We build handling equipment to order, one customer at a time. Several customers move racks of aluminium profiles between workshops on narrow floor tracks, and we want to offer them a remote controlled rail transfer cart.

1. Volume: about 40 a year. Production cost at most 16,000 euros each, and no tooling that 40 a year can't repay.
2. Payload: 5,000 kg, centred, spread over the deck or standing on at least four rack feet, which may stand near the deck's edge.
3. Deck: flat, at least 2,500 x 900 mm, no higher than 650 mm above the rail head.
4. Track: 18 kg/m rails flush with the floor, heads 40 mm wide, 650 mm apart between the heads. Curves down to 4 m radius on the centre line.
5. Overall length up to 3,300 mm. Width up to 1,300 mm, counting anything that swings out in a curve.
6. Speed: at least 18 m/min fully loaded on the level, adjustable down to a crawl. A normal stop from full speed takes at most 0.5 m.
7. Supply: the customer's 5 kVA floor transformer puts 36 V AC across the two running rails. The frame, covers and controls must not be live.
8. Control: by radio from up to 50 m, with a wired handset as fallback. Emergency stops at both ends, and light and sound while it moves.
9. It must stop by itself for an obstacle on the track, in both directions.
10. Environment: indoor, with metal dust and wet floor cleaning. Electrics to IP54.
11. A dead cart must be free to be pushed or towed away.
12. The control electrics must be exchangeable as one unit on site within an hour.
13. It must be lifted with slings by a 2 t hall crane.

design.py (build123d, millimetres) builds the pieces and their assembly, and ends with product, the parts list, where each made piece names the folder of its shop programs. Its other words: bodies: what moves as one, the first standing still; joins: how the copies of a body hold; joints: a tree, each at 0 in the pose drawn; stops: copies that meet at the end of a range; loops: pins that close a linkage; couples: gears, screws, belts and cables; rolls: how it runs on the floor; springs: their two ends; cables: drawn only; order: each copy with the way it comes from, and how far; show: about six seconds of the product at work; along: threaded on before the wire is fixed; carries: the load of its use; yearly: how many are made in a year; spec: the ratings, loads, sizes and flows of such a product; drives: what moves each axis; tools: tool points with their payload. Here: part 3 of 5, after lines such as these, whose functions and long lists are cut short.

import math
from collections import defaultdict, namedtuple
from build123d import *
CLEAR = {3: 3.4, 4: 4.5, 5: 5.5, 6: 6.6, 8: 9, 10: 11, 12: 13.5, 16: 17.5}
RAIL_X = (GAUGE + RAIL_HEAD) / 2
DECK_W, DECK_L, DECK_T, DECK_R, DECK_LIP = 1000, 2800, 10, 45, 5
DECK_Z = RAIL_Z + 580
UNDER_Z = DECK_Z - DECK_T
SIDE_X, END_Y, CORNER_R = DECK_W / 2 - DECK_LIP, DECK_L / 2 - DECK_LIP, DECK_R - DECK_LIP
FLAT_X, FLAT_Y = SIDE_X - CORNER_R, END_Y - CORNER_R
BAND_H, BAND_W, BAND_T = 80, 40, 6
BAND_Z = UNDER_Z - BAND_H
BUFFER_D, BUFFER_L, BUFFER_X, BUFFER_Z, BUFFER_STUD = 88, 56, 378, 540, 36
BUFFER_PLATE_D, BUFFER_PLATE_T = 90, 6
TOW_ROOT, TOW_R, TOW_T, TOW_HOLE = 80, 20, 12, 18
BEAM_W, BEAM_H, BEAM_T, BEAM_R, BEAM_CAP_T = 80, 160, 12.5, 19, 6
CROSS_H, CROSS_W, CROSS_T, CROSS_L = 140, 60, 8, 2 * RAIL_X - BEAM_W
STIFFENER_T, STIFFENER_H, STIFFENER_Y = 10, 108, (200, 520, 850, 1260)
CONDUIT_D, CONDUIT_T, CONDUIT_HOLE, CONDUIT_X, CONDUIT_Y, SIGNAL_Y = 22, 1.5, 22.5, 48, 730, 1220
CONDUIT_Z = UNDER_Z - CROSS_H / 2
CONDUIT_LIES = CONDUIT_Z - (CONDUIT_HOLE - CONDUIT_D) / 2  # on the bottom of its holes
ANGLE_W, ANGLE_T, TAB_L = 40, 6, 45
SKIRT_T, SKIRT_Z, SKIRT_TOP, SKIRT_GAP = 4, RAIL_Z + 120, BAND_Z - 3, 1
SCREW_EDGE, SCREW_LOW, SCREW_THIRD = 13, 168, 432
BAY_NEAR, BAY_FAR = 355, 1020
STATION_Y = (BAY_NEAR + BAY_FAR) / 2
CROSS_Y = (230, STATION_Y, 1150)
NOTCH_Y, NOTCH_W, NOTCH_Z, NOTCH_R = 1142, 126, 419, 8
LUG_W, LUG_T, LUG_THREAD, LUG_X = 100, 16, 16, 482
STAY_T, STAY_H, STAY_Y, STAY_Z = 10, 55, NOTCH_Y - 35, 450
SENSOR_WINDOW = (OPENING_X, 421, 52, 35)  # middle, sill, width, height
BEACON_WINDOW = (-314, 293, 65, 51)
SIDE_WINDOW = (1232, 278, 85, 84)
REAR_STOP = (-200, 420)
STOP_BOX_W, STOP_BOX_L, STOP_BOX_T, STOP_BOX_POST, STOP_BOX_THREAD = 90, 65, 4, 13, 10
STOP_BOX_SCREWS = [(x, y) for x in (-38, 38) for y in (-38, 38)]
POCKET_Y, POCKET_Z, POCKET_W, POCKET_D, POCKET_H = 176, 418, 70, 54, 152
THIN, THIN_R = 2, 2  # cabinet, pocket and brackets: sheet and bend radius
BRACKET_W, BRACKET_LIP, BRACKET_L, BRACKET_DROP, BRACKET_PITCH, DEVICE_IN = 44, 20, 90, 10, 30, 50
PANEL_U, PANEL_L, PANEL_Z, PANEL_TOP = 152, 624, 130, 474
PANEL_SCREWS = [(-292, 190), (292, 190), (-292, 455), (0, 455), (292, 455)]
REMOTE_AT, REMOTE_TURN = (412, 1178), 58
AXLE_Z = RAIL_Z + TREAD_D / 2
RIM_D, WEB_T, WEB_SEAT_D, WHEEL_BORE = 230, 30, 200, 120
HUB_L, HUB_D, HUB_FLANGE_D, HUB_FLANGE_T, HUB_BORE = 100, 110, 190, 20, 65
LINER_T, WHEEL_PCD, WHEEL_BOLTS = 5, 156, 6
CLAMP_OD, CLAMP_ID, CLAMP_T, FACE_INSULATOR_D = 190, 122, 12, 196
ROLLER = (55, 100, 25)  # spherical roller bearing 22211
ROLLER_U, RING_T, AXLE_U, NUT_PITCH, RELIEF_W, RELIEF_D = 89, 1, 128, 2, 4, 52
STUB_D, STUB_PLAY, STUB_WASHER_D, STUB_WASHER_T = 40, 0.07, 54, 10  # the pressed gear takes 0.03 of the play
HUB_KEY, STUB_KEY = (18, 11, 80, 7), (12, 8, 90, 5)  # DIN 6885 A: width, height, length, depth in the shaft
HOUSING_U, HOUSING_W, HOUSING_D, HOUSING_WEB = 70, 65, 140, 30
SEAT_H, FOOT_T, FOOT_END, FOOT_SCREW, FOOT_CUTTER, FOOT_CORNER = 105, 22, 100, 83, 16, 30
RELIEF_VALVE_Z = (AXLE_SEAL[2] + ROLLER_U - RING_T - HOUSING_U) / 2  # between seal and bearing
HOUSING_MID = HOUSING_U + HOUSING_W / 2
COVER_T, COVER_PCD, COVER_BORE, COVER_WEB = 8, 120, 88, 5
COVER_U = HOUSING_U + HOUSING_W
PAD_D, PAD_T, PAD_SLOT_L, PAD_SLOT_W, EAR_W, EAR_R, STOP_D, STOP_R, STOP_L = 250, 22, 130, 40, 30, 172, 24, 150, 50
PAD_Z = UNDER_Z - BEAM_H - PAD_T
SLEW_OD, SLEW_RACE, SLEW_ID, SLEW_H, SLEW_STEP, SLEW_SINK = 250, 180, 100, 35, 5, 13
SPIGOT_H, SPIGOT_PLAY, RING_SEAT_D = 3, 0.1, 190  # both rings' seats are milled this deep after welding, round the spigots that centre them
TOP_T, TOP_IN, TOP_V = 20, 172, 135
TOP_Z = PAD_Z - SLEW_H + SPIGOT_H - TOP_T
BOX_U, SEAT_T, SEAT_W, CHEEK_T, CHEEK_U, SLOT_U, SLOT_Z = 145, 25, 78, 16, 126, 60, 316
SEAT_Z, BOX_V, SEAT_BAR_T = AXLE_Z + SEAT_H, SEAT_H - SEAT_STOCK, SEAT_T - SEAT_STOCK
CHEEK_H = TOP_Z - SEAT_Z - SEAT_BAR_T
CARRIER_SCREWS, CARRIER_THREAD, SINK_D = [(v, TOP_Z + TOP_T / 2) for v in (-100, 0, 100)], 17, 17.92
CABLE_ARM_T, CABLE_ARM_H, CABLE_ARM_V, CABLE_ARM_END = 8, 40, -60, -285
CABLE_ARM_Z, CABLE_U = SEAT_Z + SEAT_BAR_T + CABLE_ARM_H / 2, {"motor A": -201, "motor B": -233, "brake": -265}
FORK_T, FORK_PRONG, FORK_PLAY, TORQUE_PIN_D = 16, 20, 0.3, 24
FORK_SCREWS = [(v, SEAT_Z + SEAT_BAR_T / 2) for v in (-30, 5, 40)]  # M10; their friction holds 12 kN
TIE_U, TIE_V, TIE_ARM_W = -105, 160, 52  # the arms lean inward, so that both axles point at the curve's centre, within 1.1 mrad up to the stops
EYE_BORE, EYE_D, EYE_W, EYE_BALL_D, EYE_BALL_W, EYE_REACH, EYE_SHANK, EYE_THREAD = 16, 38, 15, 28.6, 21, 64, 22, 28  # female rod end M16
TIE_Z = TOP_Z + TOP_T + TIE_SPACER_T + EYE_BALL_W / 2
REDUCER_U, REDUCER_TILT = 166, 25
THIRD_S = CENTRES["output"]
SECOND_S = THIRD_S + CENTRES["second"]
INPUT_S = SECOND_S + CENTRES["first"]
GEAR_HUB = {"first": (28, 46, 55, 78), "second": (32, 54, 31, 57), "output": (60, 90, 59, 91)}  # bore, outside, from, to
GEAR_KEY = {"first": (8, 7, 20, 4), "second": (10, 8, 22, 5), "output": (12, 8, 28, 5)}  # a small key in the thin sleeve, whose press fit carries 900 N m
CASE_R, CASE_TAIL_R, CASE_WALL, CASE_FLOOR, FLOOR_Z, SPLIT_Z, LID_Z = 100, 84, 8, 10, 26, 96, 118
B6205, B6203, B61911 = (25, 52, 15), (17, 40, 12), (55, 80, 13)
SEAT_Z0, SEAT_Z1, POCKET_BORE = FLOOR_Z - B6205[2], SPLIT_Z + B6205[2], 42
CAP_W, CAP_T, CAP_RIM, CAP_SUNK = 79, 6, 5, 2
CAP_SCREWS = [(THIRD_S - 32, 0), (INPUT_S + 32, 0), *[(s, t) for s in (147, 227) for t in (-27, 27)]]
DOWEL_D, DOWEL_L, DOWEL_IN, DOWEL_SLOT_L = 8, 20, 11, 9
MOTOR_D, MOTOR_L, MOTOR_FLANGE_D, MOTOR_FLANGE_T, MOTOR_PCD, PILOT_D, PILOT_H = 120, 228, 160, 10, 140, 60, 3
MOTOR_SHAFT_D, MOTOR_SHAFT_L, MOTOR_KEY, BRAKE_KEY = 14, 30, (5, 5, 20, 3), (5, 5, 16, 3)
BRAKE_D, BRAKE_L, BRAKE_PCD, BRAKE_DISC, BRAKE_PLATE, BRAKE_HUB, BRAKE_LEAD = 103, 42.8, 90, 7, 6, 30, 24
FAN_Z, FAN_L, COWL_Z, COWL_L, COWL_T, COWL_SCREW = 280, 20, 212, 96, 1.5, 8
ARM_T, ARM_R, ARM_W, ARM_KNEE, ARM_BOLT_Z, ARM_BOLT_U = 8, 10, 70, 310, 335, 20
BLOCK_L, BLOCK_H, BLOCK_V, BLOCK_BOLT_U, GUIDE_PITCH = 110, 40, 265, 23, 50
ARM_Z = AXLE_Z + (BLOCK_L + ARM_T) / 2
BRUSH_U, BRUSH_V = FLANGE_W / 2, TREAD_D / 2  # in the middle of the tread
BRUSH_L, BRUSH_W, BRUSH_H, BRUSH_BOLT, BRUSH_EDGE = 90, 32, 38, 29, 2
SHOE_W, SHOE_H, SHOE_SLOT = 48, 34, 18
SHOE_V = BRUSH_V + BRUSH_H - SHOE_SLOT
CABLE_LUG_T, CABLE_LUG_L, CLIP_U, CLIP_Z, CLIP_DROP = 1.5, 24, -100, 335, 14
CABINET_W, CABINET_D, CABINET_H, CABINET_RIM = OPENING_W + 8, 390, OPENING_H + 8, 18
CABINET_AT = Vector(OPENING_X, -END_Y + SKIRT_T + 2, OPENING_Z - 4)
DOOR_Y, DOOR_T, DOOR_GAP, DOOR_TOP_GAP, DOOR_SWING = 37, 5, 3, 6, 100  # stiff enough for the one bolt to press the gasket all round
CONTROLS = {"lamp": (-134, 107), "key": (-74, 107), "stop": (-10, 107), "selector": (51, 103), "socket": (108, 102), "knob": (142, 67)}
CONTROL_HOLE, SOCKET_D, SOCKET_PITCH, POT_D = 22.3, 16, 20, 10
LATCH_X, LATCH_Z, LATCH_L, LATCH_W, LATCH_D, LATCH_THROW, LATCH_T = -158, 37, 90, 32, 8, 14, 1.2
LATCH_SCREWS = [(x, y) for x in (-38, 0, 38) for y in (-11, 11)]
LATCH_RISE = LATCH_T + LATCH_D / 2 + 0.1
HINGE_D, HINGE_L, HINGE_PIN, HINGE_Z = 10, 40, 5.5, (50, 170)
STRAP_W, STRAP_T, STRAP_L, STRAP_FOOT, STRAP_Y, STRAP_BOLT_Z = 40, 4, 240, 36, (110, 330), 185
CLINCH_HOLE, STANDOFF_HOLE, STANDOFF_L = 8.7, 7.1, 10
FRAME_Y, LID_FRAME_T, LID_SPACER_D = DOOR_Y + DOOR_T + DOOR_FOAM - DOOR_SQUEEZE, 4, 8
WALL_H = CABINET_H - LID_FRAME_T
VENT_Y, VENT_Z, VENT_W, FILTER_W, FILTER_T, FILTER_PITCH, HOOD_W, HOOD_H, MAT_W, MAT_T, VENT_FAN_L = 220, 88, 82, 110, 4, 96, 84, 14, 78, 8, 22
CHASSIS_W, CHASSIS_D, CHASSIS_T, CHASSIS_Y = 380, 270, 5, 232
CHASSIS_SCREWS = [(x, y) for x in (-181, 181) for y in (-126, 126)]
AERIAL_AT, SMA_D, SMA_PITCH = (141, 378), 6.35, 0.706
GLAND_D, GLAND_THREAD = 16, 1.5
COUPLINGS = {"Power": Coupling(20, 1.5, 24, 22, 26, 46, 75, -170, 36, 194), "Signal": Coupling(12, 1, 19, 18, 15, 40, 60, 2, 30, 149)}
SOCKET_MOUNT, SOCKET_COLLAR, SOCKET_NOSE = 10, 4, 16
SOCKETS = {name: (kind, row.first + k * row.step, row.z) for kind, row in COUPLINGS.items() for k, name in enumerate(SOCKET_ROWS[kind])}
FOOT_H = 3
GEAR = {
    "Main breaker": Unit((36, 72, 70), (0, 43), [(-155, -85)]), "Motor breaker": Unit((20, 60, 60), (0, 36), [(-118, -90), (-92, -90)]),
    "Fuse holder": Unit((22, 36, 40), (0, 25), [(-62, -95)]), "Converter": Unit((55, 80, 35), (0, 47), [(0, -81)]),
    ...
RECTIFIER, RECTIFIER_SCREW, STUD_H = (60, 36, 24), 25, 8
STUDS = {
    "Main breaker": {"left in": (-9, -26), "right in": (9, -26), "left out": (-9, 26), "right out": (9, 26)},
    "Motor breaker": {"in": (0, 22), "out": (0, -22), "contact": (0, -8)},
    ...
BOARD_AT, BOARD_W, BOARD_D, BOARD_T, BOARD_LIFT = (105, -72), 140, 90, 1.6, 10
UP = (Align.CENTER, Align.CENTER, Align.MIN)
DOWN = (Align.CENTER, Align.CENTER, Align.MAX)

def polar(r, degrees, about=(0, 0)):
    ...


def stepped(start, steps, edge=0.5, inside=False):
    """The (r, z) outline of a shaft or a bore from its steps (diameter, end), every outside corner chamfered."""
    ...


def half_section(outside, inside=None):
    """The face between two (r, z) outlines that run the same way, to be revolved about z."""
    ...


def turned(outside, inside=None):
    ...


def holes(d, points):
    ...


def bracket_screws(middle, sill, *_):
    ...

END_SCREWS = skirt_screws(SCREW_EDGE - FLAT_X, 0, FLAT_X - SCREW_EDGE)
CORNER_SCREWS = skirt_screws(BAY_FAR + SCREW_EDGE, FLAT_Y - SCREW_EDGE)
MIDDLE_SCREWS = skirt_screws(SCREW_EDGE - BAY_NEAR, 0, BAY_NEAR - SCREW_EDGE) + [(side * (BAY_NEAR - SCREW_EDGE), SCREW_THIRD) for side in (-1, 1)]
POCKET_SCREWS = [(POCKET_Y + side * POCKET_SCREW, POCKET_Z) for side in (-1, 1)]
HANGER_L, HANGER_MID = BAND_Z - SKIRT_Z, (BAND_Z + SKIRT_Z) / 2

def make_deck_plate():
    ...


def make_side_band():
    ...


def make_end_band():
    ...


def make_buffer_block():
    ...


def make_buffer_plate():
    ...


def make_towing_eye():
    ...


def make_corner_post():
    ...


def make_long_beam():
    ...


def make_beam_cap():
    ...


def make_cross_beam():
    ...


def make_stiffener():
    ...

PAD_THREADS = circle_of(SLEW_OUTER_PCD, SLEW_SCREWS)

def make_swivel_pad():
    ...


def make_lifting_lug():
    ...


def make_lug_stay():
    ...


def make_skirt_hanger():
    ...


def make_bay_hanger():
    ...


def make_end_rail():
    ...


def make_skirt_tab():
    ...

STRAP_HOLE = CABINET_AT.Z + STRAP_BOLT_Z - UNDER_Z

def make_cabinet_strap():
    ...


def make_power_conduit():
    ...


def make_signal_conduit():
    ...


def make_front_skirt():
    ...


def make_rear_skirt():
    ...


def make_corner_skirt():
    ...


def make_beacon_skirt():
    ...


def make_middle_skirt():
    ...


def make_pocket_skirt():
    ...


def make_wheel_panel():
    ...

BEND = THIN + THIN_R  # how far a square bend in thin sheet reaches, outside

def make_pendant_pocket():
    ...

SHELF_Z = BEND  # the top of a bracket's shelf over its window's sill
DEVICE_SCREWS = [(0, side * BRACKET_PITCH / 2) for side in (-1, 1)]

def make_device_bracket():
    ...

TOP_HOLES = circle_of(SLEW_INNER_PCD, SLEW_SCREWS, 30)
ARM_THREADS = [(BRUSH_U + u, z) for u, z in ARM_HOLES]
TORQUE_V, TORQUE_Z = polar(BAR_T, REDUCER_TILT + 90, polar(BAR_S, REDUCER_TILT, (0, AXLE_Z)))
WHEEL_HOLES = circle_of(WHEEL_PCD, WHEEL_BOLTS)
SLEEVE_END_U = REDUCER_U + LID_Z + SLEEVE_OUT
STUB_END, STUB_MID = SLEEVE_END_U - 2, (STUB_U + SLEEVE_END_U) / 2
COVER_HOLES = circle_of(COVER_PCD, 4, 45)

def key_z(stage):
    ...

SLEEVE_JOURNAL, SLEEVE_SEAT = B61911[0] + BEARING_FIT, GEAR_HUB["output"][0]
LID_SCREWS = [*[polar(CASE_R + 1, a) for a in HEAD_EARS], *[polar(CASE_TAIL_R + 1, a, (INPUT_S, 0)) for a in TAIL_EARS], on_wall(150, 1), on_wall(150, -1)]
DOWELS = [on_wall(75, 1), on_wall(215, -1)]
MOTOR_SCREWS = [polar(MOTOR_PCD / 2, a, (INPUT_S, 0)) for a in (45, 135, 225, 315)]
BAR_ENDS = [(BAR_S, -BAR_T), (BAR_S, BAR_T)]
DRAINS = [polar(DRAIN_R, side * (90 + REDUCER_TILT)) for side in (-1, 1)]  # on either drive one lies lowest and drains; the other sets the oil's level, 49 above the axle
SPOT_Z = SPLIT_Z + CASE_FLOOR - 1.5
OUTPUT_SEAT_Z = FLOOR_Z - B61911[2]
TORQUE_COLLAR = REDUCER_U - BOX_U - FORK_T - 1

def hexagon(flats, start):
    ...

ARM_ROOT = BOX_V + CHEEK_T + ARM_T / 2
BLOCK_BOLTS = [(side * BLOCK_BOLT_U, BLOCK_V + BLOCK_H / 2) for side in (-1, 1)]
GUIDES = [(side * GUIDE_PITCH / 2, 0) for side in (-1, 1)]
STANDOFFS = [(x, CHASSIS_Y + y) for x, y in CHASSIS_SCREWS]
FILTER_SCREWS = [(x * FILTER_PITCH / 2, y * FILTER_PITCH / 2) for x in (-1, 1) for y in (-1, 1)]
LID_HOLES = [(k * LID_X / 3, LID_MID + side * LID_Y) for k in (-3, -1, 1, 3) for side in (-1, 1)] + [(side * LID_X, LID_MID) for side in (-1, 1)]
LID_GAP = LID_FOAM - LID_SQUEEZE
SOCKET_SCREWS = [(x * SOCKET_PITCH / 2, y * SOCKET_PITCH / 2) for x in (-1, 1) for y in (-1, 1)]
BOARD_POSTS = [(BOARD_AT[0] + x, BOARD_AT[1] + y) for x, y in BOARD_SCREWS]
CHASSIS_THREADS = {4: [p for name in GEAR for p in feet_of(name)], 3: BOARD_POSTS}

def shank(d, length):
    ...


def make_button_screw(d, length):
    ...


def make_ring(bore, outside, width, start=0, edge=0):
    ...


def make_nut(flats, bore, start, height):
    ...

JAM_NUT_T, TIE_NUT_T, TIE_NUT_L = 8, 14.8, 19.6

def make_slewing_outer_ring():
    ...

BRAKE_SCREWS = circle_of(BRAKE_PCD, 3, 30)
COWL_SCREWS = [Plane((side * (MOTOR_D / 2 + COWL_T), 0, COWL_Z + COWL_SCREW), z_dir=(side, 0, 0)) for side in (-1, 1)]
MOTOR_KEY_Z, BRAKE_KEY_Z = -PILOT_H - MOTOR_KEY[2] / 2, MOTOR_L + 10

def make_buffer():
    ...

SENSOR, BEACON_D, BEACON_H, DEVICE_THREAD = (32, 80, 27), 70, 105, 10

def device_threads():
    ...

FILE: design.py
def make_laser_sensor():
    with BuildPart() as sensor:  # it looks along -y
        Box(*SENSOR, align=UP)
        fillet(sensor.edges().filter_by(Axis.Y), 3)
        with Locations(Location((0, -SENSOR[1] / 2, SENSOR[2] / 2), (90, 0, 0))):
            Hole(9, 1)
        device_threads()
    return sensor.part


def make_sensor_lens():
    return turned([(9, 0), (9, 2), (7, 3)])


def make_beacon_base():
    with BuildPart() as base:  # with the sounder
        revolve(half_section([(BEACON_D / 2, 0), (BEACON_D / 2, 16), (BEACON_D / 2 - 2, 20)]), Axis.Z)
        device_threads()
    return base.part


def make_beacon_dome():
    with BuildPart() as dome:
        Cone(BEACON_D / 2 - 2, BEACON_D / 2 - 6, BEACON_H - 20, align=UP)
        fillet(dome.edges().sort_by(Axis.Z)[-1], 14)
        offset(amount=-2, openings=dome.faces().sort_by(Axis.Z)[0])
    return dome.part


def make_transmitter():
    with BuildPart() as remote:  # long along x, its keys up
        Box(135, 48, 36, align=UP)
        fillet(remote.edges(), 6)
        with BuildSketch(Plane.XY.offset(18)):  # the seam between its two shells
            Rectangle(135, 48)
            RectangleRounded(133.5, 46.5, 5, mode=Mode.SUBTRACT)
        extrude(amount=1, mode=Mode.SUBTRACT)
        with Locations((-45, 0, 36)):  # the seam of its end cap
            Box(1.5, 48, 2, mode=Mode.SUBTRACT)
        with Locations((6, 0, 36)):
            with GridLocations(26, 20, 4, 2):
                Cylinder(7, 3, align=UP)
        with Locations(Location((-67.5, 10, 14), (0, -90, 0))):  # key switch
            Cylinder(7, 16, align=UP)
    return remote.part


COLLAR_OD, COLLAR_H, BARREL_D, BARREL_L, CONTACTS_L, STOP_RISE, STOP_TRAVEL = 29.5, 11, 22, 12, 45, 39, 5
KEY_EYE, KEY_RING_D = 37, 25


def make_control_collar():
    with BuildPart() as collar:  # the fixed part of a 22 mm switch; z = 0 is the panel's face
        revolve(half_section([(BARREL_D / 2, -BARREL_L), (BARREL_D / 2, 0), (COLLAR_OD / 2, 0), (COLLAR_OD / 2, COLLAR_H - 1.5), (COLLAR_OD / 2 - 1.5, COLLAR_H)]), Axis.Z)
        with Locations((0, 0, COLLAR_H)):
            Hole(9.05, COLLAR_H)
    return collar.part


def make_contact_block():
    with BuildPart() as block:  # with its fixing ring; z = 0 is the panel's back
        Cylinder(14.5, 12, align=DOWN)
        with Locations((0, 0, -12)):
            Box(20, 38, CONTACTS_L - 12, align=DOWN)
        Hole(BARREL_D / 2, 11.5)
    return block.part


def make_stop_housing():
    with BuildPart() as housing:  # shuts in the rear stop's contacts; z = 0 is the back of the skirt, which is its lid, and its seal lies in the rim
        with BuildSketch():
            RectangleRounded(STOP_BOX_W, STOP_BOX_W, 6)
        extrude(amount=-STOP_BOX_L)
        with BuildSketch():
            Rectangle(STOP_BOX_W - 2 * STOP_BOX_T, STOP_BOX_W - 2 * STOP_BOX_POST)
            Rectangle(STOP_BOX_W - 2 * STOP_BOX_POST, STOP_BOX_W - 2 * STOP_BOX_T)
        extrude(amount=STOP_BOX_T - STOP_BOX_L, mode=Mode.SUBTRACT)
        with Locations((0, 0, -STOP_BOX_L)):
            Cylinder(12, GLAND_IN, align=UP)
        Hole(GLAND_D / 2, STOP_BOX_L)
        with Locations(*STOP_BOX_SCREWS):
            Hole(2, STOP_BOX_THREAD)
    return housing.part


def make_stop_head():
    with BuildPart() as head:
        with Locations((0, 0, STOP_RISE)):
            Cylinder(15, 16, align=DOWN)
            fillet(head.edges().group_by(Axis.Z)[-1], 4)
            Cylinder(9, STOP_RISE - STOP_TRAVEL, align=DOWN)
    return head.part


def make_selector_handle():
    with BuildPart() as handle:
        Cylinder(9, COLLAR_H + 2, align=UP)
        with Locations((0, 0, COLLAR_H + 0.5)):
            Box(6, 24, 14, align=UP)
        fillet(handle.edges().group_by(Axis.Z)[-1], 2)
    return handle.part


def make_switch_key():
    with BuildPart() as key:  # the lock's barrel with its key in it
        Cylinder(9, COLLAR_H + 3, align=UP)
        with BuildSketch(Plane.YZ):
            Rectangle(8, 30, align=(Align.CENTER, Align.MIN))
            with Locations((0, 32)):
                RectangleRounded(22, 22, 7)
            holes(5, [(0, KEY_EYE)])
        extrude(amount=1.1, both=True)
    return key.part


def make_key_ring():
    with BuildPart() as ring:
        Torus(KEY_RING_D / 2, 0.7)
    return ring.part


def make_signal_lamp():
    with BuildPart() as lamp:
        revolve(half_section([(BARREL_D / 2, -BARREL_L), (BARREL_D / 2, 0), (COLLAR_OD / 2, 0), (COLLAR_OD / 2, 5), (13, 6), (12.5, 16)]), Axis.Z)
        fillet(lamp.edges().sort_by(Axis.Z)[-1], 3)
    return lamp.part


SOCKET_FLANGE, SOCKET_DEEP, POT_DEEP, POT_SHAFT = 2, 16, 27, 18


def make_pendant_socket():
    with BuildPart() as socket:
        with BuildSketch():
            RectangleRounded(SOCKET_PITCH + 7, SOCKET_PITCH + 7, 3)
            holes(CLEAR[3], SOCKET_SCREWS)
        extrude(amount=SOCKET_FLANGE)
        Cylinder(9.5, 14, align=UP)
        Cylinder(SOCKET_D / 2, SOCKET_DEEP, align=DOWN)
        with Locations((0, 0, 14)):
            Hole(7, 6)
            with PolarLocations(3.5, 4):
                Hole(0.8, 10)
    return socket.part


def make_potentiometer():
    return turned([(12, -POT_DEEP), (12, -DOOR_T), (POT_D / 2, -DOOR_T), (POT_D / 2, 6)], [(0, -POT_DEEP), (0, -6), (3.03, -6), (3.03, 6)])


def make_potentiometer_shaft():
    return turned([(3, -6), (3, POT_SHAFT)])


def make_speed_knob():
    with BuildPart() as knob:
        revolve(half_section([(17, 1), (17, 3), (10.5, 6), (9, 22)], [(9, 1), (9, 3), (6, 4), (6, 7), (2.98, 7), (2.98, POT_SHAFT), (0, POT_SHAFT), (0, 22)]), Axis.Z)
        with Locations((0, 0, 7)):
            with PolarLocations(10.6, 10):
                Cylinder(1.5, 16, align=UP, mode=Mode.SUBTRACT)
        add(make_ring(13, 14, 0.5, 21.5), mode=Mode.SUBTRACT)  # the seam of its cap
    return knob.part


LATCH_NOSE, LATCH_KNOB, LATCH_HANG = LATCH_L / 2 + LATCH_THROW, -8, 45
LATCH_STEM = Location((LATCH_KNOB, 0, LATCH_RISE), (LATCH_HANG, 0, 0))


def make_latch_plate():
    with BuildPart() as plate:  # the bolt shoots toward -x
        with BuildSketch():
            RectangleRounded(LATCH_L, LATCH_W, 2)
            holes(CLEAR[3], LATCH_SCREWS)
        extrude(amount=LATCH_T)
        with BuildSketch(Plane.YZ):
            with Locations((0, LATCH_RISE)):
                Circle(LATCH_RISE)
                Rectangle(2 * LATCH_RISE, LATCH_RISE, align=(Align.CENTER, Align.MAX))
                Circle(LATCH_D / 2 + 0.05, mode=Mode.SUBTRACT)
        extrude(amount=LATCH_L / 2, both=True)
        with Locations(LATCH_STEM * Pos(LATCH_THROW / 2, 0, 0)):  # the slot in the barrel that the knob runs in
            Box(LATCH_THROW + 5, 6, LATCH_D, align=UP, mode=Mode.SUBTRACT)
    return plate.part


def make_latch_bolt():
    with BuildPart() as bolt:
        with BuildSketch(Plane.YZ.offset(-LATCH_NOSE)):
            with Locations((0, LATCH_RISE)):
                Circle(LATCH_D / 2)
        extrude(amount=LATCH_L)
        chamfer(bolt.faces().sort_by(Axis.X)[0].edges(), 1)
        with Locations(LATCH_STEM):
            Cylinder(2.5, 14, align=UP)
        with Locations(LATCH_STEM * Pos(0, 0, 16)):
            Sphere(4.5)
    return bolt.part


def make_hinge_pin_half():
    return turned([(2, -HINGE_L / 2), (HINGE_D / 2, 3 - HINGE_L / 2), (HINGE_D / 2, 0), (HINGE_PIN / 2, 0), (HINGE_PIN / 2, 13), (HINGE_PIN / 2 - 1, 14)])


def make_hinge_cup_half():
    return turned([(HINGE_D / 2, 0), (HINGE_D / 2, HINGE_L / 2 - 3), (2, HINGE_L / 2)], [(HINGE_PIN / 2 + 0.05, 0), (HINGE_PIN / 2 + 0.05, 15), (0, 15), (0, HINGE_L / 2)])

def make_conduit_bush():
    bore, lip = CONDUIT_D / 2 - 0.04, CONDUIT_D / 2 - CONDUIT_T - 0.5
    return turned([(13, -12), (13, 3), (12, 4)], [(bore + 0.5, -12), (bore, -11), (bore, 0), (lip, 0), (lip, 2.5), (lip + 1.5, 4)])


GLAND_H, GLAND_IN = 23, 8


def make_cable_gland():
    with BuildPart() as gland:
        revolve(half_section([(GLAND_D / 2, -GLAND_IN), (GLAND_D / 2, 7), (9.2, 7), (9.2, 17), (6.5, GLAND_H)], [(4.5, -GLAND_IN), (4.5, GLAND_H)]), Axis.Z)
        add(make_nut(19, GLAND_D, 0, 5.5))
        add(make_nut(19, GLAND_D, 7, 8))
    return gland.part


def make_wall_socket(kind):
    size = COUPLINGS[kind]
    with BuildPart() as socket:  # z = 0 is the wall's outside; contacts and coding key lie in the nose
        revolve(half_section(stepped(-size.tail, [(12, -SOCKET_MOUNT), (GLAND_D, SOCKET_COLLAR), (size.nose, SOCKET_NOSE)])), Axis.Z)
        extrude(hexagon(size.flats, 0), SOCKET_COLLAR)
        with Locations((0, 0, SOCKET_NOSE)):
            Hole(size.nose / 2 - 2, 8)
    return socket.part


def make_wall_plug(kind):
    size, start = COUPLINGS[kind], SOCKET_COLLAR + 1
    outside = stepped(start, [(size.plug_d, SOCKET_NOSE + 6), (size.plug_d - 2, size.plug_l - 8), (size.plug_d - 6, size.plug_l)])
    return turned(outside, [(size.nose / 2, start), (size.nose / 2, SOCKET_NOSE), (0, SOCKET_NOSE), (0, size.plug_l)])


def footed(name, body=True):
    """The case of a piece of switchgear on its foot, with its terminal studs."""
    (w, d, h), (dx, dy), _ = GEAR[name]
    with BuildPart() as unit:
        with BuildSketch():
            RectangleRounded(max(w, 2 * dx + 12), max(d, 2 * dy + 12), 3)
            holes(CLEAR[4], [(-dx, -dy), (dx, dy)])
        extrude(amount=FOOT_H)
        if body:
            with BuildSketch():
                RectangleRounded(w, d, 3)
            extrude(amount=h)
        for x, y in STUDS.get(name, {}).values():
            with Locations((x, y, h)):
                Cylinder(4, STUD_H, align=UP)
    return unit.part


def make_breaker(name, lever_y):
    w, _, h = GEAR[name].body
    with BuildPart() as breaker:
        add(footed(name))
        with Locations((0, lever_y, h)):  # the lever, across all poles
            Box(w - 4, 8, 12, align=UP)
    return breaker.part


def make_main_contactor():
    w, d, h = GEAR["Main contactor"].body
    with BuildPart() as contactor:  # the coil lies under the contact chamber
        add(footed("Main contactor"))
        with Locations((0, 0, FOOT_H)):
            Box(w, d, h / 2, align=UP, mode=Mode.SUBTRACT)
            Cylinder(w / 2 - 1, h / 2, align=UP)
    return contactor.part


def make_capacitor():
    _, d, h = GEAR["Capacitor"].body
    with BuildPart() as can:
        add(footed("Capacitor", body=False))
        Cylinder(d / 2, h, align=UP)
    return can.part


def make_heat_sink():
    w, d, h = GEAR["Heat sink"].body
    with BuildPart() as sink:  # it stands on its fins, and the air passes along x
        add(footed("Heat sink"))
        with Locations((0, 0, FOOT_H)):
            with GridLocations(0, 8, 1, 8):
                Box(w, 5.5, h - FOOT_H - 10, align=UP, mode=Mode.SUBTRACT)
        with Locations((0, -RECTIFIER_SCREW, h), (0, RECTIFIER_SCREW, h)):
            Hole(2, 9)
    return sink.part


def make_rectifier():
    with BuildPart() as bridge:
        Box(*RECTIFIER, align=UP)
        with BuildSketch():
            RectangleRounded(RECTIFIER[0], 2 * RECTIFIER_SCREW + 12, 3)
            holes(CLEAR[4], [(0, -RECTIFIER_SCREW), (0, RECTIFIER_SCREW)])
        extrude(amount=FOOT_H)
        with Locations(*[(x, y, RECTIFIER[2]) for x, y in STUDS["Rectifier"].values()]):
            Cylinder(4, STUD_H, align=UP)
    return bridge.part


def make_ribbed_module(name):
    w, d, h = GEAR[name].body
    with BuildPart() as module:
        add(footed(name))
        with Locations((0, 0, 10)):
            with GridLocations(w, 10, 2, int(d / 10) - 1):
                Box(6, 5, h, align=UP, mode=Mode.SUBTRACT)
    return module.part


def filter_hood():
    """A filter's flange and the louvred hood over its mat; z = 0 is the wall's outside, and y is up."""
    with BuildPart() as hood:  # the hood is clipped on
        with BuildSketch():
            RectangleRounded(FILTER_W, FILTER_W, 5)
            holes(CLEAR[4], FILTER_SCREWS)
        extrude(amount=FILTER_T)
        with BuildSketch():
            RectangleRounded(HOOD_W, HOOD_W, 4)
        extrude(amount=HOOD_H)
        Box(MAT_W, MAT_W, MAT_T, align=UP, mode=Mode.SUBTRACT)
        with Locations(*[Location((0, k * 10, (MAT_T + HOOD_H) / 2), (45, 0, 0)) for k in range(-3, 4)]):
            Box(MAT_W - 6, 4, HOOD_H, mode=Mode.SUBTRACT)
    return hood.part


def filter_throat(length):
    with BuildPart() as throat:
        with BuildSketch():
            RectangleRounded(VENT_W - 1, VENT_W - 1, 6)
            Circle(MAT_W / 2 - 1, mode=Mode.SUBTRACT)
        extrude(amount=-length)
        with PolarLocations(0, 2, angular_range=180):  # the cross that backs the mat
            Box(MAT_W, 3, THIN, align=DOWN)
    return throat.part


def make_exit_filter():
    with BuildPart() as unit:
        add(filter_hood())
        add(filter_throat(2 * THIN))
    return unit.part


def make_filter_fan():
    with BuildPart() as unit:  # it blows in; its wheel is drawn in one with its frame
        add(filter_hood())
        add(filter_throat(VENT_FAN_L))
        Cylinder(16, VENT_FAN_L - 2, align=DOWN)
        with Locations((0, 0, -VENT_FAN_L / 2 - 1)):
            with PolarLocations(25, 7):
                Box(22, 18, 1.2, rotation=(40, 0, 0))
        with Locations((0, 0, -VENT_FAN_L)):  # finger guard on the inner side
            with PolarLocations(0, 2, angular_range=180):
                Box(MAT_W, 3, THIN, align=UP)
        for bore in (42, 58):
            add(make_ring(bore, bore + 4, THIN, -VENT_FAN_L))
    return unit.part


def make_filter_mat():
    with BuildPart() as mat:
        Box(MAT_W, MAT_W, MAT_T, align=UP)
    return mat.part


SMA_L, SMA_NUT, SMA_BACK, AERIAL_L = 11, 2, 14, 100


def make_aerial_socket():
    with BuildPart() as socket:  # SMA bulkhead jack; z = 0 is the inside of the cabinet's floor
        revolve(half_section([*shank(SMA_D, SMA_L), (SMA_D / 2, 3), (2.2, 3), (2.2, SMA_BACK)]), Axis.Z)
        extrude(hexagon(9.5, 0), 3)
    return socket.part


def make_aerial():
    bore = SMA_L - THIN - SMA_NUT + 1
    return turned([(5, 0), (5, 20), (3.5, 30), (3.5, AERIAL_L - 2), (2, AERIAL_L)], [(SMA_D / 2, 0), (SMA_D / 2, bore), (0, bore), (0, AERIAL_L)])


def make_board_post():
    with BuildPart() as post:
        add(make_nut(5.5, 3, 0, BOARD_LIFT))
        Cylinder(1.5, 6, align=DOWN)
        Cylinder(2, 2, align=UP)
    return post.part


# ---------------------------------------------------------------- where every copy stands, and on which body

X, Y, Z = Vector(1, 0, 0), Vector(0, 1, 0), Vector(0, 0, 1)
SIDES = (1, -1)
PLACES = defaultdict(list)  # piece: (body, group, place) of each copy


def put(at, x=None, y=None, z=None):
    """A place from its origin and the directions of one or two of the piece's axes."""
    if z is None:
        z = Z if x is None or y is None else x.cross(y)
    if x is None and y is not None:
        x = y.cross(z)
    return Location(Plane(at, x_dir=x, z_dir=z))


def lay(piece, *places, body="frame", group=""):
    PLACES[piece] += [(body, group, place) for place in places]


def on(place, points, z, down=False):
    """Places for screws or pins at points of another piece, their heads up its z or down."""
    return [place * Location((x, y, z), (180 * down, 0, 0)) for x, y in points]


def in_key_slot(shaft, key, d, z, side=1):
    return shaft * put((side * (d / 2 - key[3]), 0, z), x=Z, z=side * X)


class Station:
    """One of the four wheel stations."""

    def __init__(self, side, end):
        self.side, self.end, self.driven = side, end, end < 0
        self.hand = "right" if side > 0 else "left"
        self.name = f"{'front' if self.driven else 'rear'} {self.hand}"
        self.box, self.wheel, self.collector = (f"{self.name} {part}" for part in ("box", "wheel", "collector"))
        self.u, self.v = side * X, -end * Y
        self.top = "Mirrored top plate" if side == end else "Top plate"
        self.along = self.v * math.cos(math.radians(REDUCER_TILT)) + Z * math.sin(math.radians(REDUCER_TILT))
        self.axle = put(self.at(0, 0, AXLE_Z), x=-self.along, z=self.u)
        self.reducer = put(self.at(-REDUCER_U, 0, AXLE_Z), x=self.along, z=-self.u)
        motor = self.at(-REDUCER_U, 0, AXLE_Z) + self.along * INPUT_S
        self.rotor = put(motor, x=self.along, z=self.u)
        self.motor = put(motor, y=Z * math.cos(math.radians(REDUCER_TILT)) - self.v * math.sin(math.radians(REDUCER_TILT)), z=self.u)

    def at(self, u, v, z):
        return Vector(self.side * (RAIL_X + u), self.end * (STATION_Y - v), z)

    def lay(self, piece, body, *places, part=""):
        lay(piece, *places, body=body, group=f"{self.name} {part}".strip())


STATIONS = [Station(side, end) for end in (-1, 1) for side in SIDES]
DRIVEN = [s for s in STATIONS if s.driven]
ENDS = {"front": -1, "rear": 1}

# Frame
BAND_MID = BAND_Z + BAND_H / 2
lay("Deck plate", put((0, 0, DECK_Z - DECK_T / 2)))
for side in SIDES:
    lay("Long beam", put((side * RAIL_X, 0, UNDER_Z - BEAM_H / 2), x=X, y=Z))
    lay("Side band", put((side * SIDE_X, 0, BAND_MID), x=Z, y=-side * X), group=f"side {side}")
    lay("Stiffener", *[put((side * (RAIL_X + BEAM_W / 2), end * y, UNDER_Z), x=side * X, y=Z) for end in SIDES for y in STIFFENER_Y], group=f"side {side}")
    lay("Power conduit", put((side * CONDUIT_X, -CONDUIT_Y, CONDUIT_LIES), z=Y))
    lay("Cabinet strap", *[put(CABINET_AT + (side * CABINET_W / 2, y, STRAP_BOLT_Z - STRAP_HOLE), y=side * X) for y in STRAP_Y])
    hanger = lambda y, way: put((side * (SIDE_X - SKIRT_T), y - way * ANGLE_W, HANGER_MID), x=way * Y, y=-side * X)
    lay("Skirt hanger", hanger(SCREW_EDGE, 1), *[hanger(end * y, end * way) for end in SIDES for y, way in ((BAY_FAR, -1), (FLAT_Y, 1))], group=f"side {side}")
    lay("Bay hanger", *[hanger(end * BAY_NEAR, end) for end in SIDES])
lay("Signal conduit", put((0, -CONDUIT_Y, CONDUIT_LIES), z=Y))
lay("Cross beam", put((0, -CROSS_W / 2, CONDUIT_Z), x=Z, y=Y))  # under the deck's middle
for name, end in ENDS.items():
    mouths = ((-CONDUIT_X, CONDUIT_Y), (0, CONDUIT_Y if end < 0 else SIGNAL_Y), (CONDUIT_X, CONDUIT_Y))
    lay("Conduit bush", *[put((x, end * y, CONDUIT_LIES), z=end * Y) for x, y in mouths], group=name)
    inward, face = -end * Y, end * (END_Y - SKIRT_T)
    lay("Cross beam", *[put((0, end * y, CONDUIT_Z), x=Z, y=inward) for y in CROSS_Y])
    lay("Beam cap", *[put((side * RAIL_X, end * (END_Y - BAND_W - BEAM_CAP_T / 2), UNDER_Z - BEAM_H / 2), x=X, y=Z) for side in SIDES], group=name)
    lay("End band", put((0, end * END_Y, BAND_MID), x=Z, y=inward), group=name)
    lay("Towing eye", put((0, end * (END_Y + TOW_R), BAND_MID), x=X, y=inward), group=name)
    lay("Buffer block", *[put((side * BUFFER_X, end * (END_Y - (BAND_W + BAND_T) / 2), BAND_MID), x=Z, y=inward) for side in SIDES], group=name)
    lay("Buffer plate", *[put((side * BUFFER_X, end * (END_Y + BUFFER_PLATE_T / 2), BUFFER_Z), z=-inward) for side in SIDES], group=name)
    lay("Buffer", *[put((side * BUFFER_X, end * (END_Y + BUFFER_PLATE_T), BUFFER_Z), z=-inward) for side in SIDES], group=name)
    lay("Skirt hanger", *[put((side * (FLAT_X - ANGLE_W), face, HANGER_MID), x=side * X, y=inward) for side in SIDES], group=name)
    lay("End rail", put((0, face, CABINET_AT.Z), x=-Z, y=inward), group=name)
    lay("Skirt tab", put((end * (ANGLE_W - SCREW_EDGE), face, BAND_Z - TAB_L / 2), y=inward, z=Z), group=name)
for s in STATIONS:
    corner = Vector(s.side * FLAT_X, s.end * FLAT_Y, SKIRT_Z)
    s.lay("Corner post", "frame", put(corner, x=s.u if s.side == s.end else s.end * Y))
    s.lay("Lifting lug", "frame", put((s.side * LUG_X, s.end * NOTCH_Y, BAND_Z - LUG_W / 2), x=Y, y=Z))
    s.lay("Lug stay", "frame", put((s.side * (RAIL_X + BEAM_W / 2), s.end * STAY_Y, STAY_Z), x=s.u, y=Z))
    s.lay("Swivel pad", "frame", put(s.at(0, 0, PAD_Z), x=s.u))

# Skirts and what they carry
SKIRTS = {}  # group: the skirt's piece, a function that gives the points of its outer face, and its outward direction


def hang(piece, group, at, along, out, screws, body="frame"):
    place = put(at - out * (SKIRT_T / 2), x=along, y=Z)
    SKIRTS[group] = piece, lambda a, z: at + along * a + Z * z, out
    lay(piece, place, body=body, group=group)
    lay("Skirt screw", *[put(at + along * a + Z * z, z=out) for a, z in screws], body=body, group=group)


hang("Front skirt", "front skirt", -END_Y * Y, X, -Y, END_SCREWS)
hang("Rear skirt", "rear skirt", END_Y * Y, -X, Y, END_SCREWS)
hang("Pocket skirt", "right skirt", SIDE_X * X, Y, X, MIDDLE_SCREWS)
hang("Middle skirt", "left skirt", -SIDE_X * X, Y, -X, MIDDLE_SCREWS)
for s in STATIONS:
    hang("Beacon skirt" if s.name == "rear right" else "Corner skirt", f"{s.name} skirt", SIDE_X * s.u, s.end * Y, s.u, CORNER_SCREWS)
    hang("Wheel panel", f"{s.name} panel", s.at(PANEL_U + SKIRT_T, 0, 0), s.v, s.u, PANEL_SCREWS, s.box)
lay("Pendant pocket", put((SIDE_X, POCKET_Y, POCKET_Z), y=Z, z=X))
lay("Pocket screw", *[put((SIDE_X + THIN, y, z), z=X) for y, z in POCKET_SCREWS])
lay("Transmitter", Location((*REMOTE_AT, DECK_Z), (0, 0, REMOTE_TURN)))

DEVICES = {"front sensor": ("front skirt", SENSOR_WINDOW), "rear sensor": ("rear skirt", SENSOR_WINDOW),
           "front beacon": ("front skirt", BEACON_WINDOW), "rear beacon": ("rear right skirt", SIDE_WINDOW)}
DEVICE_AT = {}
for name, (skirt, opening) in DEVICES.items():
    _, on_skirt, out = SKIRTS[skirt]
    bracket = put(on_skirt(*opening[:2]), y=-out)
    DEVICE_AT[name] = device = bracket * Pos(0, DEVICE_IN, SHELF_Z)
    lay("Device bracket", bracket, group=name)
    lay("Bracket screw", *[put(on_skirt(a, z) + out * THIN, z=out) for a, z in bracket_screws(*opening)], group=name)
    lay("Device screw", *on(device, DEVICE_SCREWS, -THIN, down=True), group=name)
    if "sensor" in name:
        lay("Laser sensor", device, group=name)
        lay("Sensor lens", device * put((0, 1 - SENSOR[1] / 2, SENSOR[2] / 2), z=-Y), group=name)
    else:
        lay("Beacon base", device, group=name)
        lay("Beacon dome", device * Pos(0, 0, 20), group=name)

# Wheel stations
for s in STATIONS:
    box, wheel, ring = s.box, s.wheel, put(s.at(0, 0, PAD_Z - SLEW_H), x=s.u)
    s.lay("Slewing outer ring", "frame", ring)
    s.lay("Slewing inner ring", box, ring)
    s.lay("Slewing screw", "frame", *on(ring, PAD_THREADS, SLEW_STEP + SLEW_SINK, down=True), part="outer")
    s.lay("Slewing screw", box, *on(ring, TOP_HOLES, SPIGOT_H - TOP_T, down=True), part="inner")
    s.lay(s.top, box, put(s.at(0, 0, TOP_Z + TOP_T / 2), x=s.u))
    s.lay("Seat plate", box, put(s.at(0, BOX_V + SEAT_T / 2, 0), y=Z, z=-s.v))
    s.lay("End plate", box, put(s.at(0, -BOX_V - CHEEK_T / 2, 0), x=s.u, y=Z))
    s.lay("Cheek", box, *[put(s.at(side * CHEEK_U, 0, TOP_Z - CHEEK_H / 2), x=s.v, y=Z) for side in SIDES])
    for out in (s.u, -s.u):
        s.lay("Seat bar" if out.cross(s.v).Z > 0 else "Mirrored seat bar", box, put(s.at(0, 0, SEAT_Z), x=out))
    s.lay("Stop post", box, put(s.at(-STOP_R, 0, TOP_Z + TOP_T)))
    s.lay("Panel carrier", box, put(s.at(PANEL_U, 0, 0), y=-s.u))
    s.lay("Carrier screw", box, *[put(s.at(PANEL_U, v, z), z=s.u) for v, z in CARRIER_SCREWS])

    s.lay("Drive axle" if s.driven else "Idle axle", wheel, s.axle)
    s.lay("Hub key", wheel, in_key_slot(s.axle, HUB_KEY, HUB_BORE, 0))
    for piece in ("Wheel", "Wheel hub", "Hub insulator"):
        s.lay(piece, wheel, s.axle)
    clamp = WEB_T / 2 + LINER_T
    s.lay("Bolt insulator", wheel, *on(s.axle, WHEEL_HOLES, -WEB_T / 2))
    s.lay("Face insulator", wheel, s.axle * Pos(0, 0, WEB_T / 2))
    s.lay("Clamp ring", wheel, s.axle * Pos(0, 0, clamp + CLAMP_T / 2))
    s.lay("Wheel bolt", wheel, *on(s.axle, WHEEL_HOLES, clamp + CLAMP_T))
    for part, out in (("outer", s.u), ("inner", -s.u)):
        axis = put(s.at(0, 0, AXLE_Z), x=Z if out.cross(Z).dot(s.v) > 0 else s.v, z=out)
        housing, cover = axis * Pos(0, 0, HOUSING_U), axis * Pos(0, 0, COVER_U)
        s.lay("Bearing housing", box, housing, part=part)
        s.lay("Axle seal", box, housing, part=part)
        for piece, z in (("Grease nipple", HOUSING_W / 2), ("Grease relief valve", RELIEF_VALVE_Z)):
            s.lay(piece, box, housing * put((*polar(HOUSING_D / 2, 225), z), z=-X - Y), part=part)
        s.lay("Roller bearing outer ring", box, axis * Pos(0, 0, ROLLER_U), part=part)
        s.lay("Roller bearing inner ring", wheel, axis * Pos(0, 0, ROLLER_U), part=part)
        s.lay("Locknut", wheel, axis * Pos(0, 0, ROLLER_U + ROLLER[2]), part=part)
        if part == "outer":  # this bearing is located; the inner one floats
            s.lay("Locating ring", box, axis * Pos(0, 0, ROLLER_U - RING_T), axis * Pos(0, 0, ROLLER_U + ROLLER[2]), part=part)
        if part == "inner" and s.driven:
            s.lay("Seal cover", box, cover, part=part)
            s.lay("Stub seal", box, *on(cover, [(0, 0)], COVER_T, down=True), part=part)
        else:
            s.lay("Blind cover", box, cover, part=part)
        s.lay("Cover bolt", box, *on(cover, COVER_HOLES, COVER_T), part=part)
        middle, under = s.at(0, 0, AXLE_Z) + out * HOUSING_MID, SEAT_H - FOOT_T
        s.lay("Housing screw", box, put(middle + Z * under - s.v * FOOT_SCREW, z=-Z), part="top")
        s.lay("Housing screw", box, put(middle + s.v * under - Z * FOOT_SCREW, z=-s.v), part="side")

    slide, shoe = s.collector, put(s.at(BRUSH_U, -SHOE_V, AXLE_Z), y=s.u, z=-s.v)
    brush, block = (put(s.at(BRUSH_U, -v, AXLE_Z), x=Z, z=-s.v) for v in (BRUSH_V, BLOCK_V))
    s.lay("Collector arm", box, put(s.at(BRUSH_U, 0, 0), y=-s.v))
    s.lay("Arm bolt", box, *[put(s.at(u, -ARM_ROOT - ARM_T / 2, z), z=-s.v) for u, z in ARM_THREADS])
    s.lay("Guide block", box, block)
    s.lay("Block bolt", box, *[put(s.at(BRUSH_U + u, -v, ARM_Z + ARM_T / 2)) for u, v in BLOCK_BOLTS])
    s.lay("Guide bush", box, *on(block, GUIDES, 0))
    s.lay("Collector spring", box, *on(shoe, GUIDES, SHOE_H))
    s.lay("Guide post", slide, *on(shoe, GUIDES, SHOE_H))
    s.lay("Collector shoe", slide, shoe)
    s.lay("Carbon brush", slide, brush)
    lugs = [put(s.at(BRUSH_U - SHOE_W / 2, -BRUSH_V - BRUSH_BOLT, AXLE_Z + z), y=way, z=-s.u) for (z, _), way in zip(GUIDES, (-Z, -s.v))]
    s.lay("Cable lug", slide, *lugs)
    s.lay("Brush bolt", slide, *[lug * Pos(0, 0, CABLE_LUG_T) for lug in lugs])
    clip = put(s.at(CLIP_U, -BOX_V - CHEEK_T, CLIP_Z), y=Z, z=-s.v)
    s.lay("Cable clip", box, clip)
    s.lay("Clip screw", box, clip * Pos(0, 0, 1.6))

# Steering
for name, end in ENDS.items():
    lay("Tie rod", put((0, end * (STATION_Y - TIE_V), TIE_Z), y=Z, z=X), body=f"{name} tie rod", group=name)
for s in STATIONS:
    rod, eye, hand = f"{s.name.split()[0]} tie rod", put(s.at(TIE_U, TIE_V, TIE_Z), y=Z, z=s.u), s.hand.title()
    s.lay(f"{hand} rod end", rod, eye)
    s.lay(f"{hand} jam nut", rod, eye * Pos(0, 0, -EYE_REACH - JAM_NUT_T))
    s.lay(f"{hand} rod end ball", s.box, eye)
    s.lay("Tie spacer", s.box, put(s.at(TIE_U, TIE_V, TOP_Z + TOP_T)))
    s.lay("Tie bolt", s.box, put(s.at(TIE_U, TIE_V, TOP_Z), z=-Z))
    s.lay("Tie nut", s.box, put(s.at(TIE_U, TIE_V, TIE_Z + EYE_BALL_W / 2)))

# Drives
SHAFTS = {"third shaft": THIRD_S, "second shaft": SECOND_S, "rotor": INPUT_S}
for s in DRIVEN:
    box, wheel, case = s.box, s.wheel, s.reducer
    third, second, rotor = (f"{s.name} {shaft}" for shaft in SHAFTS)
    third_at, second_at, input_at = (case * Pos(along, 0, 0) for along in SHAFTS.values())
    s.lay("Torque fork", box, put(s.at(-BOX_U - FORK_T / 2, 0, 0), x=s.v, y=Z))
    s.lay("Fork screw", box, *[put(s.at(-BOX_U - FORK_T, v, z), z=-s.u) for v, z in FORK_SCREWS])
    s.lay("Cable arm", box, put(s.at(0, CABLE_ARM_V, CABLE_ARM_Z), x=s.u, y=Z))
    s.lay("Cable gland", box, *[put(s.at(u, CABLE_ARM_V - CABLE_ARM_T / 2, CABLE_ARM_Z), z=-s.v) for u in CABLE_U.values()])
    pin = put(s.at(-REDUCER_U, TORQUE_V, TORQUE_Z), y=Z, z=s.u)
    s.lay("Torque pin", box, pin)
    s.lay("Torque bush", box, pin * Pos(0, 0, TORQUE_COLLAR))
    s.lay("Stub key", wheel, in_key_slot(s.axle, STUB_KEY, STUB_D, -STUB_MID))
    s.lay("Axle washer", wheel, s.axle * Pos(0, 0, -SLEEVE_END_U - STUB_WASHER_T / 2))
    s.lay("Axle bolt", wheel, *on(s.axle, [(0, 0)], -SLEEVE_END_U - STUB_WASHER_T, down=True))
    s.lay("Reducer case", box, case)
    s.lay("Reducer lid", box, case)
    s.lay("Reducer cover", box, case * Pos(0, 0, LID_Z))
    s.lay("Dowel", box, *on(case, DOWELS, SPLIT_Z - DOWEL_IN))
    s.lay("Reducer screw", box, *on(case, LID_SCREWS, SPOT_Z), part="lid")
    s.lay("Reducer cover screw", box, *on(case, CAP_SCREWS, LID_Z + CAP_T))
    lower, upper = sorted(on(case, BAR_ENDS, LID_Z), key=lambda place: place.position.Z)
    s.lay("Breather plug", box, upper)
    s.lay("Oil plug", box, lower, part="lid")
    s.lay("Oil plug", box, min(on(case, BAR_ENDS, 0, down=True), key=lambda place: place.position.Z), part="case")
    s.lay("Drain plug", box, *on(case, DRAINS, SPOT_Z))
    s.lay("Output seal", box, case * Pos(0, 0, 1), part="case")
    s.lay("Output seal", box, *on(case, [(0, 0)], LID_Z, down=True), part="lid")
    s.lay("Input seal", box, input_at * Pos(0, 0, PILOT_H + 0.5))
    sleeve = case * Rot(0, 0, 180)
    s.lay("Output sleeve", wheel, sleeve)
    s.lay("Output gear", wheel, case)
    s.lay("Output key", wheel, in_key_slot(sleeve, GEAR_KEY["output"], SLEEVE_SEAT, key_z("output"), -1))
    s.lay("Third shaft", third, third_at)
    s.lay("Second gear", third, third_at)
    s.lay("Second key", third, in_key_slot(third_at, GEAR_KEY["second"], GEAR_HUB["second"][0], key_z("second")))
    s.lay("Second shaft", second, second_at)
    s.lay("First gear", second, second_at)
    s.lay("First key", second, in_key_slot(second_at, GEAR_KEY["first"], GEAR_HUB["first"][0], key_z("first")))
    s.lay("Input shaft", rotor, input_at)
    for shaft, body, axis, seats in (("output sleeve", wheel, case, (("Sleeve", OUTPUT_SEAT_Z), ("Sleeve", SPLIT_Z))),
                                     ("third shaft", third, third_at, (("Shaft", SEAT_Z0), ("Shaft", SPLIT_Z))),
                                     ("second shaft", second, second_at, (("Second", SEAT_Z0), ("Second", SPLIT_Z))),
                                     ("input shaft", rotor, input_at, (("Shaft", SEAT_Z0), ("Input", SEAT_Z1 - B6203[2])))):
        for (kind, z), half in zip(seats, ("case", "lid")):
            s.lay(f"{kind} bearing outer ring", box, axis * Pos(0, 0, z), part=f"{shaft} {half}")
            s.lay(f"{kind} bearing inner ring", body, axis * Pos(0, 0, z), part=f"{shaft} {half}")
    s.lay("Motor stator", box, s.motor)
    s.lay("Motor rotor", rotor, s.rotor)
    s.lay("Motor key", rotor, in_key_slot(s.rotor, MOTOR_KEY, MOTOR_SHAFT_D, MOTOR_KEY_Z))
    s.lay("Reducer screw", box, *on(case, MOTOR_SCREWS, -MOTOR_FLANGE_T, down=True), part="motor")
    s.lay("Brake key", rotor, in_key_slot(s.rotor, BRAKE_KEY, MOTOR_SHAFT_D, BRAKE_KEY_Z))
    s.lay("Brake disc", rotor, s.rotor * Pos(0, 0, MOTOR_L))
    s.lay("Brake plate", box, s.motor * Pos(0, 0, MOTOR_L))
    s.lay("Brake body", box, s.motor * Pos(0, 0, MOTOR_L))
    s.lay("Brake switch", box, s.motor * Pos(0, 0, MOTOR_L))
    s.lay("Brake lever", f"{s.name} brake release", s.motor * Pos(0, 0, MOTOR_L))
    s.lay("Brake screw", box, *on(s.motor, BRAKE_SCREWS, MOTOR_L + BRAKE_L))
    s.lay("Motor fan", rotor, s.rotor * Pos(0, 0, FAN_Z))
    s.lay("Fan cowl", box, s.motor * Pos(0, 0, COWL_Z))
    s.lay("Cowl screw", box, *[s.motor * Location(p) for p in COWL_SCREWS])

# Cabinet
CABINET = put(CABINET_AT, x=X)
CHASSIS_AT = CABINET_AT + (0, CHASSIS_Y, STANDOFF_L + CHASSIS_T)
CHASSIS = put(CHASSIS_AT, x=X)
HINGE_AT = CABINET_AT + (CABINET_W / 2 - THIN - HINGE_D / 2, DOOR_Y - HINGE_D / 2, 0)
lay("Cabinet tray", CABINET)
lay("Gland plate", put(CABINET_AT + Y * (CABINET_D - THIN / 2), x=X, y=Z))
lay("Door frame", put(CABINET_AT + Y * (FRAME_Y + THIN / 2), x=X, y=Z))
lay("Door gasket", put(CABINET_AT + Y * FRAME_Y, x=X, y=Z))
lay("Lid frame", CABINET * Pos(0, 0, WALL_H))
lay("Lid gasket", CABINET * Pos(0, 0, CABINET_H))
lay("Lid spacer", *on(CABINET, LID_HOLES, CABINET_H))
lay("Cabinet lid", CABINET * Pos(0, BEND, CABINET_H + LID_GAP + THIN / 2))
lay("Lid screw", *on(CABINET, LID_HOLES, CABINET_H + LID_GAP + THIN))

FILTERS = {-1: ("Filter fan", "Inlet mat"), 1: ("Exit filter", "Outlet mat")}
for side, parts in FILTERS.items():
    vent = put(CABINET_AT + (side * CABINET_W / 2, VENT_Y, VENT_Z), y=Z, z=side * X)
    for part in parts:
        lay(part, vent)
    lay("Filter nut", *on(vent, FILTER_SCREWS, -THIN, down=True), group=f"side {side}")
    lay("Filter screw", *on(vent, FILTER_SCREWS, FILTER_T), group=f"side {side}")
lay("Hinge pin half", *[put(HINGE_AT + Z * z) for z in HINGE_Z])
lay("Hinge cup half", *[put(HINGE_AT + Z * z) for z in HINGE_Z], body="door")
lay("Chassis standoff", *on(CABINET, STANDOFFS, 0))
lay("Chassis plate", CHASSIS * Pos(0, 0, -CHASSIS_T / 2))
lay("Chassis screw", *on(CHASSIS, CHASSIS_SCREWS, 0))
for side in SIDES:
    lay("Strap nut", *[put(CABINET_AT + (side * (CABINET_W / 2 - THIN), y, STRAP_BOLT_Z), z=-side * X) for y in STRAP_Y], group=f"side {side}")
    lay("Strap bolt", *[put(CABINET_AT + (side * (CABINET_W / 2 + STRAP_T), y, STRAP_BOLT_Z), z=side * X) for y in STRAP_Y], group=f"side {side}")
for kind, x, z in SOCKETS.values():
    lay(f"{kind} socket", put(CABINET_AT + (x, CABINET_D, z), x=X, z=Y))
    lay(f"{kind} plug", put(CABINET_AT + (x, CABINET_D, z), x=X, z=Y))
    lay("Gland nut", put(CABINET_AT + (x, CABINET_D - THIN, z), x=X, z=-Y))
lay("Aerial socket", *on(CABINET, [AERIAL_AT], THIN))
lay("Aerial nut", *on(CABINET, [AERIAL_AT], 0, down=True))
lay("Aerial", *on(CABINET, [AERIAL_AT], -SMA_NUT, down=True))  # it hangs below the skirts, where the steel doesn't shield it
for name, unit in GEAR.items():
    lay(name, *on(CHASSIS, unit.places, 0))
SINK_H = GEAR["Heat sink"].body[2]
RECTIFIER_AT = CHASSIS * Pos(*GEAR["Heat sink"].places[0], SINK_H)
lay("Rectifier", RECTIFIER_AT)
BOOTED = {"Main breaker": STUDS["Main breaker"], "Rectifier": STUDS["Rectifier"], "Soft start": ("in", "out"), "Capacitor": ("+", "-"),
          "Main contactor": ("in", "out"), "Motor controller": ("B+", "B-", "M+", "M-"), "Motor breaker": ("in", "out")}  # every power stud
for name, studs in BOOTED.items():
    for _, _, unit in PLACES[name]:
        lay("Terminal boot", *on(unit, [STUDS[name][k] for k in studs], (RECTIFIER if name == "Rectifier" else GEAR[name].body)[2]), group=name)
lay("Gear screw", *on(CHASSIS, CHASSIS_THREADS[4], FOOT_H), *on(RECTIFIER_AT, [(0, -RECTIFIER_SCREW), (0, RECTIFIER_SCREW)], FOOT_H))
lay("Board post", *on(CHASSIS, BOARD_POSTS, 0))
lay("Relay board", CHASSIS * Pos(*BOARD_AT, BOARD_LIFT))
lay("Board screw", *on(CHASSIS, BOARD_POSTS, BOARD_LIFT + BOARD_T))


def on_door(x, z):
    return put(CABINET_AT + (x, DOOR_Y, z), x=X, y=Z)


CONTROL_AT = {name: on_door(*at) for name, at in CONTROLS.items()}
CONTROL_AT["rear stop"] = put(SKIRTS["rear skirt"][1](*REAR_STOP), y=Z, z=Y)
LATCH_AT = on_door(LATCH_X, LATCH_Z)
SWITCH_TURN = -45
lay("Cabinet door", on_door(0, 0) * Pos(0, 0, -DOOR_T / 2), body="door")
lay("Latch plate", LATCH_AT, body="door")
lay("Latch bolt", LATCH_AT, body="door bolt")
lay("Latch screw", *on(LATCH_AT, LATCH_SCREWS, LATCH_T), body="door")
lay("Signal lamp", CONTROL_AT["lamp"], body="door", group="lamp")
for name, fixed, moving, turn in (("key", "Key switch", "Switch key", SWITCH_TURN), ("selector", "Selector", "Selector handle", SWITCH_TURN),
                                  ("stop", "Stop button", "Stop head", 0), ("rear stop", "Stop button", "Stop head", 0)):
    lay(fixed, CONTROL_AT[name], body="frame" if name == "rear stop" else "door", group=name)
    lay(moving, CONTROL_AT[name] * Rot(0, 0, turn), body=name, group=name)
lay("Key ring", CONTROL_AT["key"] * Pos(0, -KEY_RING_D / 2, KEY_EYE), body="key")
for name in ("lamp", "key", "selector", "stop"):
    lay("Contact block", CONTROL_AT[name] * Pos(0, 0, -DOOR_T), body="door", group=name)
lay("Contact block", CONTROL_AT["rear stop"] * Pos(0, 0, -SKIRT_T), group="rear stop")
lay("Stop housing", CONTROL_AT["rear stop"] * Pos(0, 0, -SKIRT_T), group="rear stop")
lay("Device screw", *on(CONTROL_AT["rear stop"], STOP_BOX_SCREWS, 0), group="rear stop")
lay("Cable gland", *on(CONTROL_AT["rear stop"], [(0, 0)], -SKIRT_T - STOP_BOX_L, down=True), group="rear stop")
lay("Pendant socket", CONTROL_AT["socket"], body="door")
lay("Socket screw", *on(CONTROL_AT["socket"], SOCKET_SCREWS, SOCKET_FLANGE), body="door")
lay("Potentiometer", CONTROL_AT["knob"], body="door")
lay("Potentiometer nut", CONTROL_AT["knob"], body="door")
lay("Potentiometer shaft", CONTROL_AT["knob"], body="knob")
lay("Speed knob", CONTROL_AT["knob"], body="knob")


def placed(piece, shape):
    return [place * shape for _, _, place in PLACES[piece]]


if __name__ == "__main__":
    assembly = Compound(children=[
        *placed("Deck plate", make_deck_plate()),  # Deck plate
        *placed("Long beam", make_long_beam()),  # Long beam
        *placed("Side band", make_side_band()),  # Side band
        *placed("Stiffener", make_stiffener()),  # Stiffener
        *placed("Power conduit", make_power_conduit()),  # Power conduit
        *placed("Cabinet strap", make_cabinet_strap()),  # Cabinet strap
        *placed("Skirt hanger", make_skirt_hanger()),  # Skirt hanger
        *placed("Bay hanger", make_bay_hanger()),  # Bay hanger
        *placed("Signal conduit", make_signal_conduit()),  # Signal conduit
        *placed("Cross beam", make_cross_beam()),  # Cross beam
        *placed("Conduit bush", make_conduit_bush()),  # Conduit bush
        *placed("Beam cap", make_beam_cap()),  # Beam cap
        *placed("End band", make_end_band()),  # End band
        *placed("Buffer block", make_buffer_block()),  # Buffer block
        *placed("Buffer plate", make_buffer_plate()),  # Buffer plate
        *placed("Buffer", make_buffer()),  # Buffer
        *placed("End rail", make_end_rail()),  # End rail
        *placed("Skirt tab", make_skirt_tab()),  # Skirt tab
        *placed("Corner post", make_corner_post()),  # Corner post
        *placed("Lifting lug", make_lifting_lug()),  # Lifting lug
        *placed("Lug stay", make_lug_stay()),  # Lug stay
        *placed("Towing eye", make_towing_eye()),  # Towing eye
        *placed("Swivel pad", make_swivel_pad()),  # Swivel pad
        *placed("Front skirt", make_front_skirt()),  # Front skirt
        *placed("Skirt screw", make_button_screw(6, 10)),  # Skirt screw
        *placed("Rear skirt", make_rear_skirt()),  # Rear skirt
        *placed("Pocket skirt", make_pocket_skirt()),  # Pocket skirt
        *placed("Middle skirt", make_middle_skirt()),  # Middle skirt
        *placed("Corner skirt", make_corner_skirt()),  # Corner skirt
        *placed("Wheel panel", make_wheel_panel()),  # Wheel panel
        *placed("Beacon skirt", make_beacon_skirt()),  # Beacon skirt
        *placed("Pendant pocket", make_pendant_pocket()),  # Pendant pocket
        *placed("Pocket screw", make_button_screw(4, 6)),  # Pocket screw
        *placed("Transmitter", make_transmitter()),  # Transmitter
        *placed("Device bracket", make_device_bracket()),  # Device bracket
        *placed("Bracket screw", make_button_screw(4, 6)),  # Bracket screw
        *placed("Device screw", make_button_screw(4, 10)),  # Device screw
        *placed("Laser sensor", make_laser_sensor()),  # Laser sensor
        *placed("Sensor lens", make_sensor_lens()),  # Sensor lens
        *placed("Beacon base", make_beacon_base()),  # Beacon base
        *placed("Beacon dome", make_beacon_dome()),  # Beacon dome
        *placed("Slewing outer ring", make_slewing_outer_ring()),  # Slewing outer ring
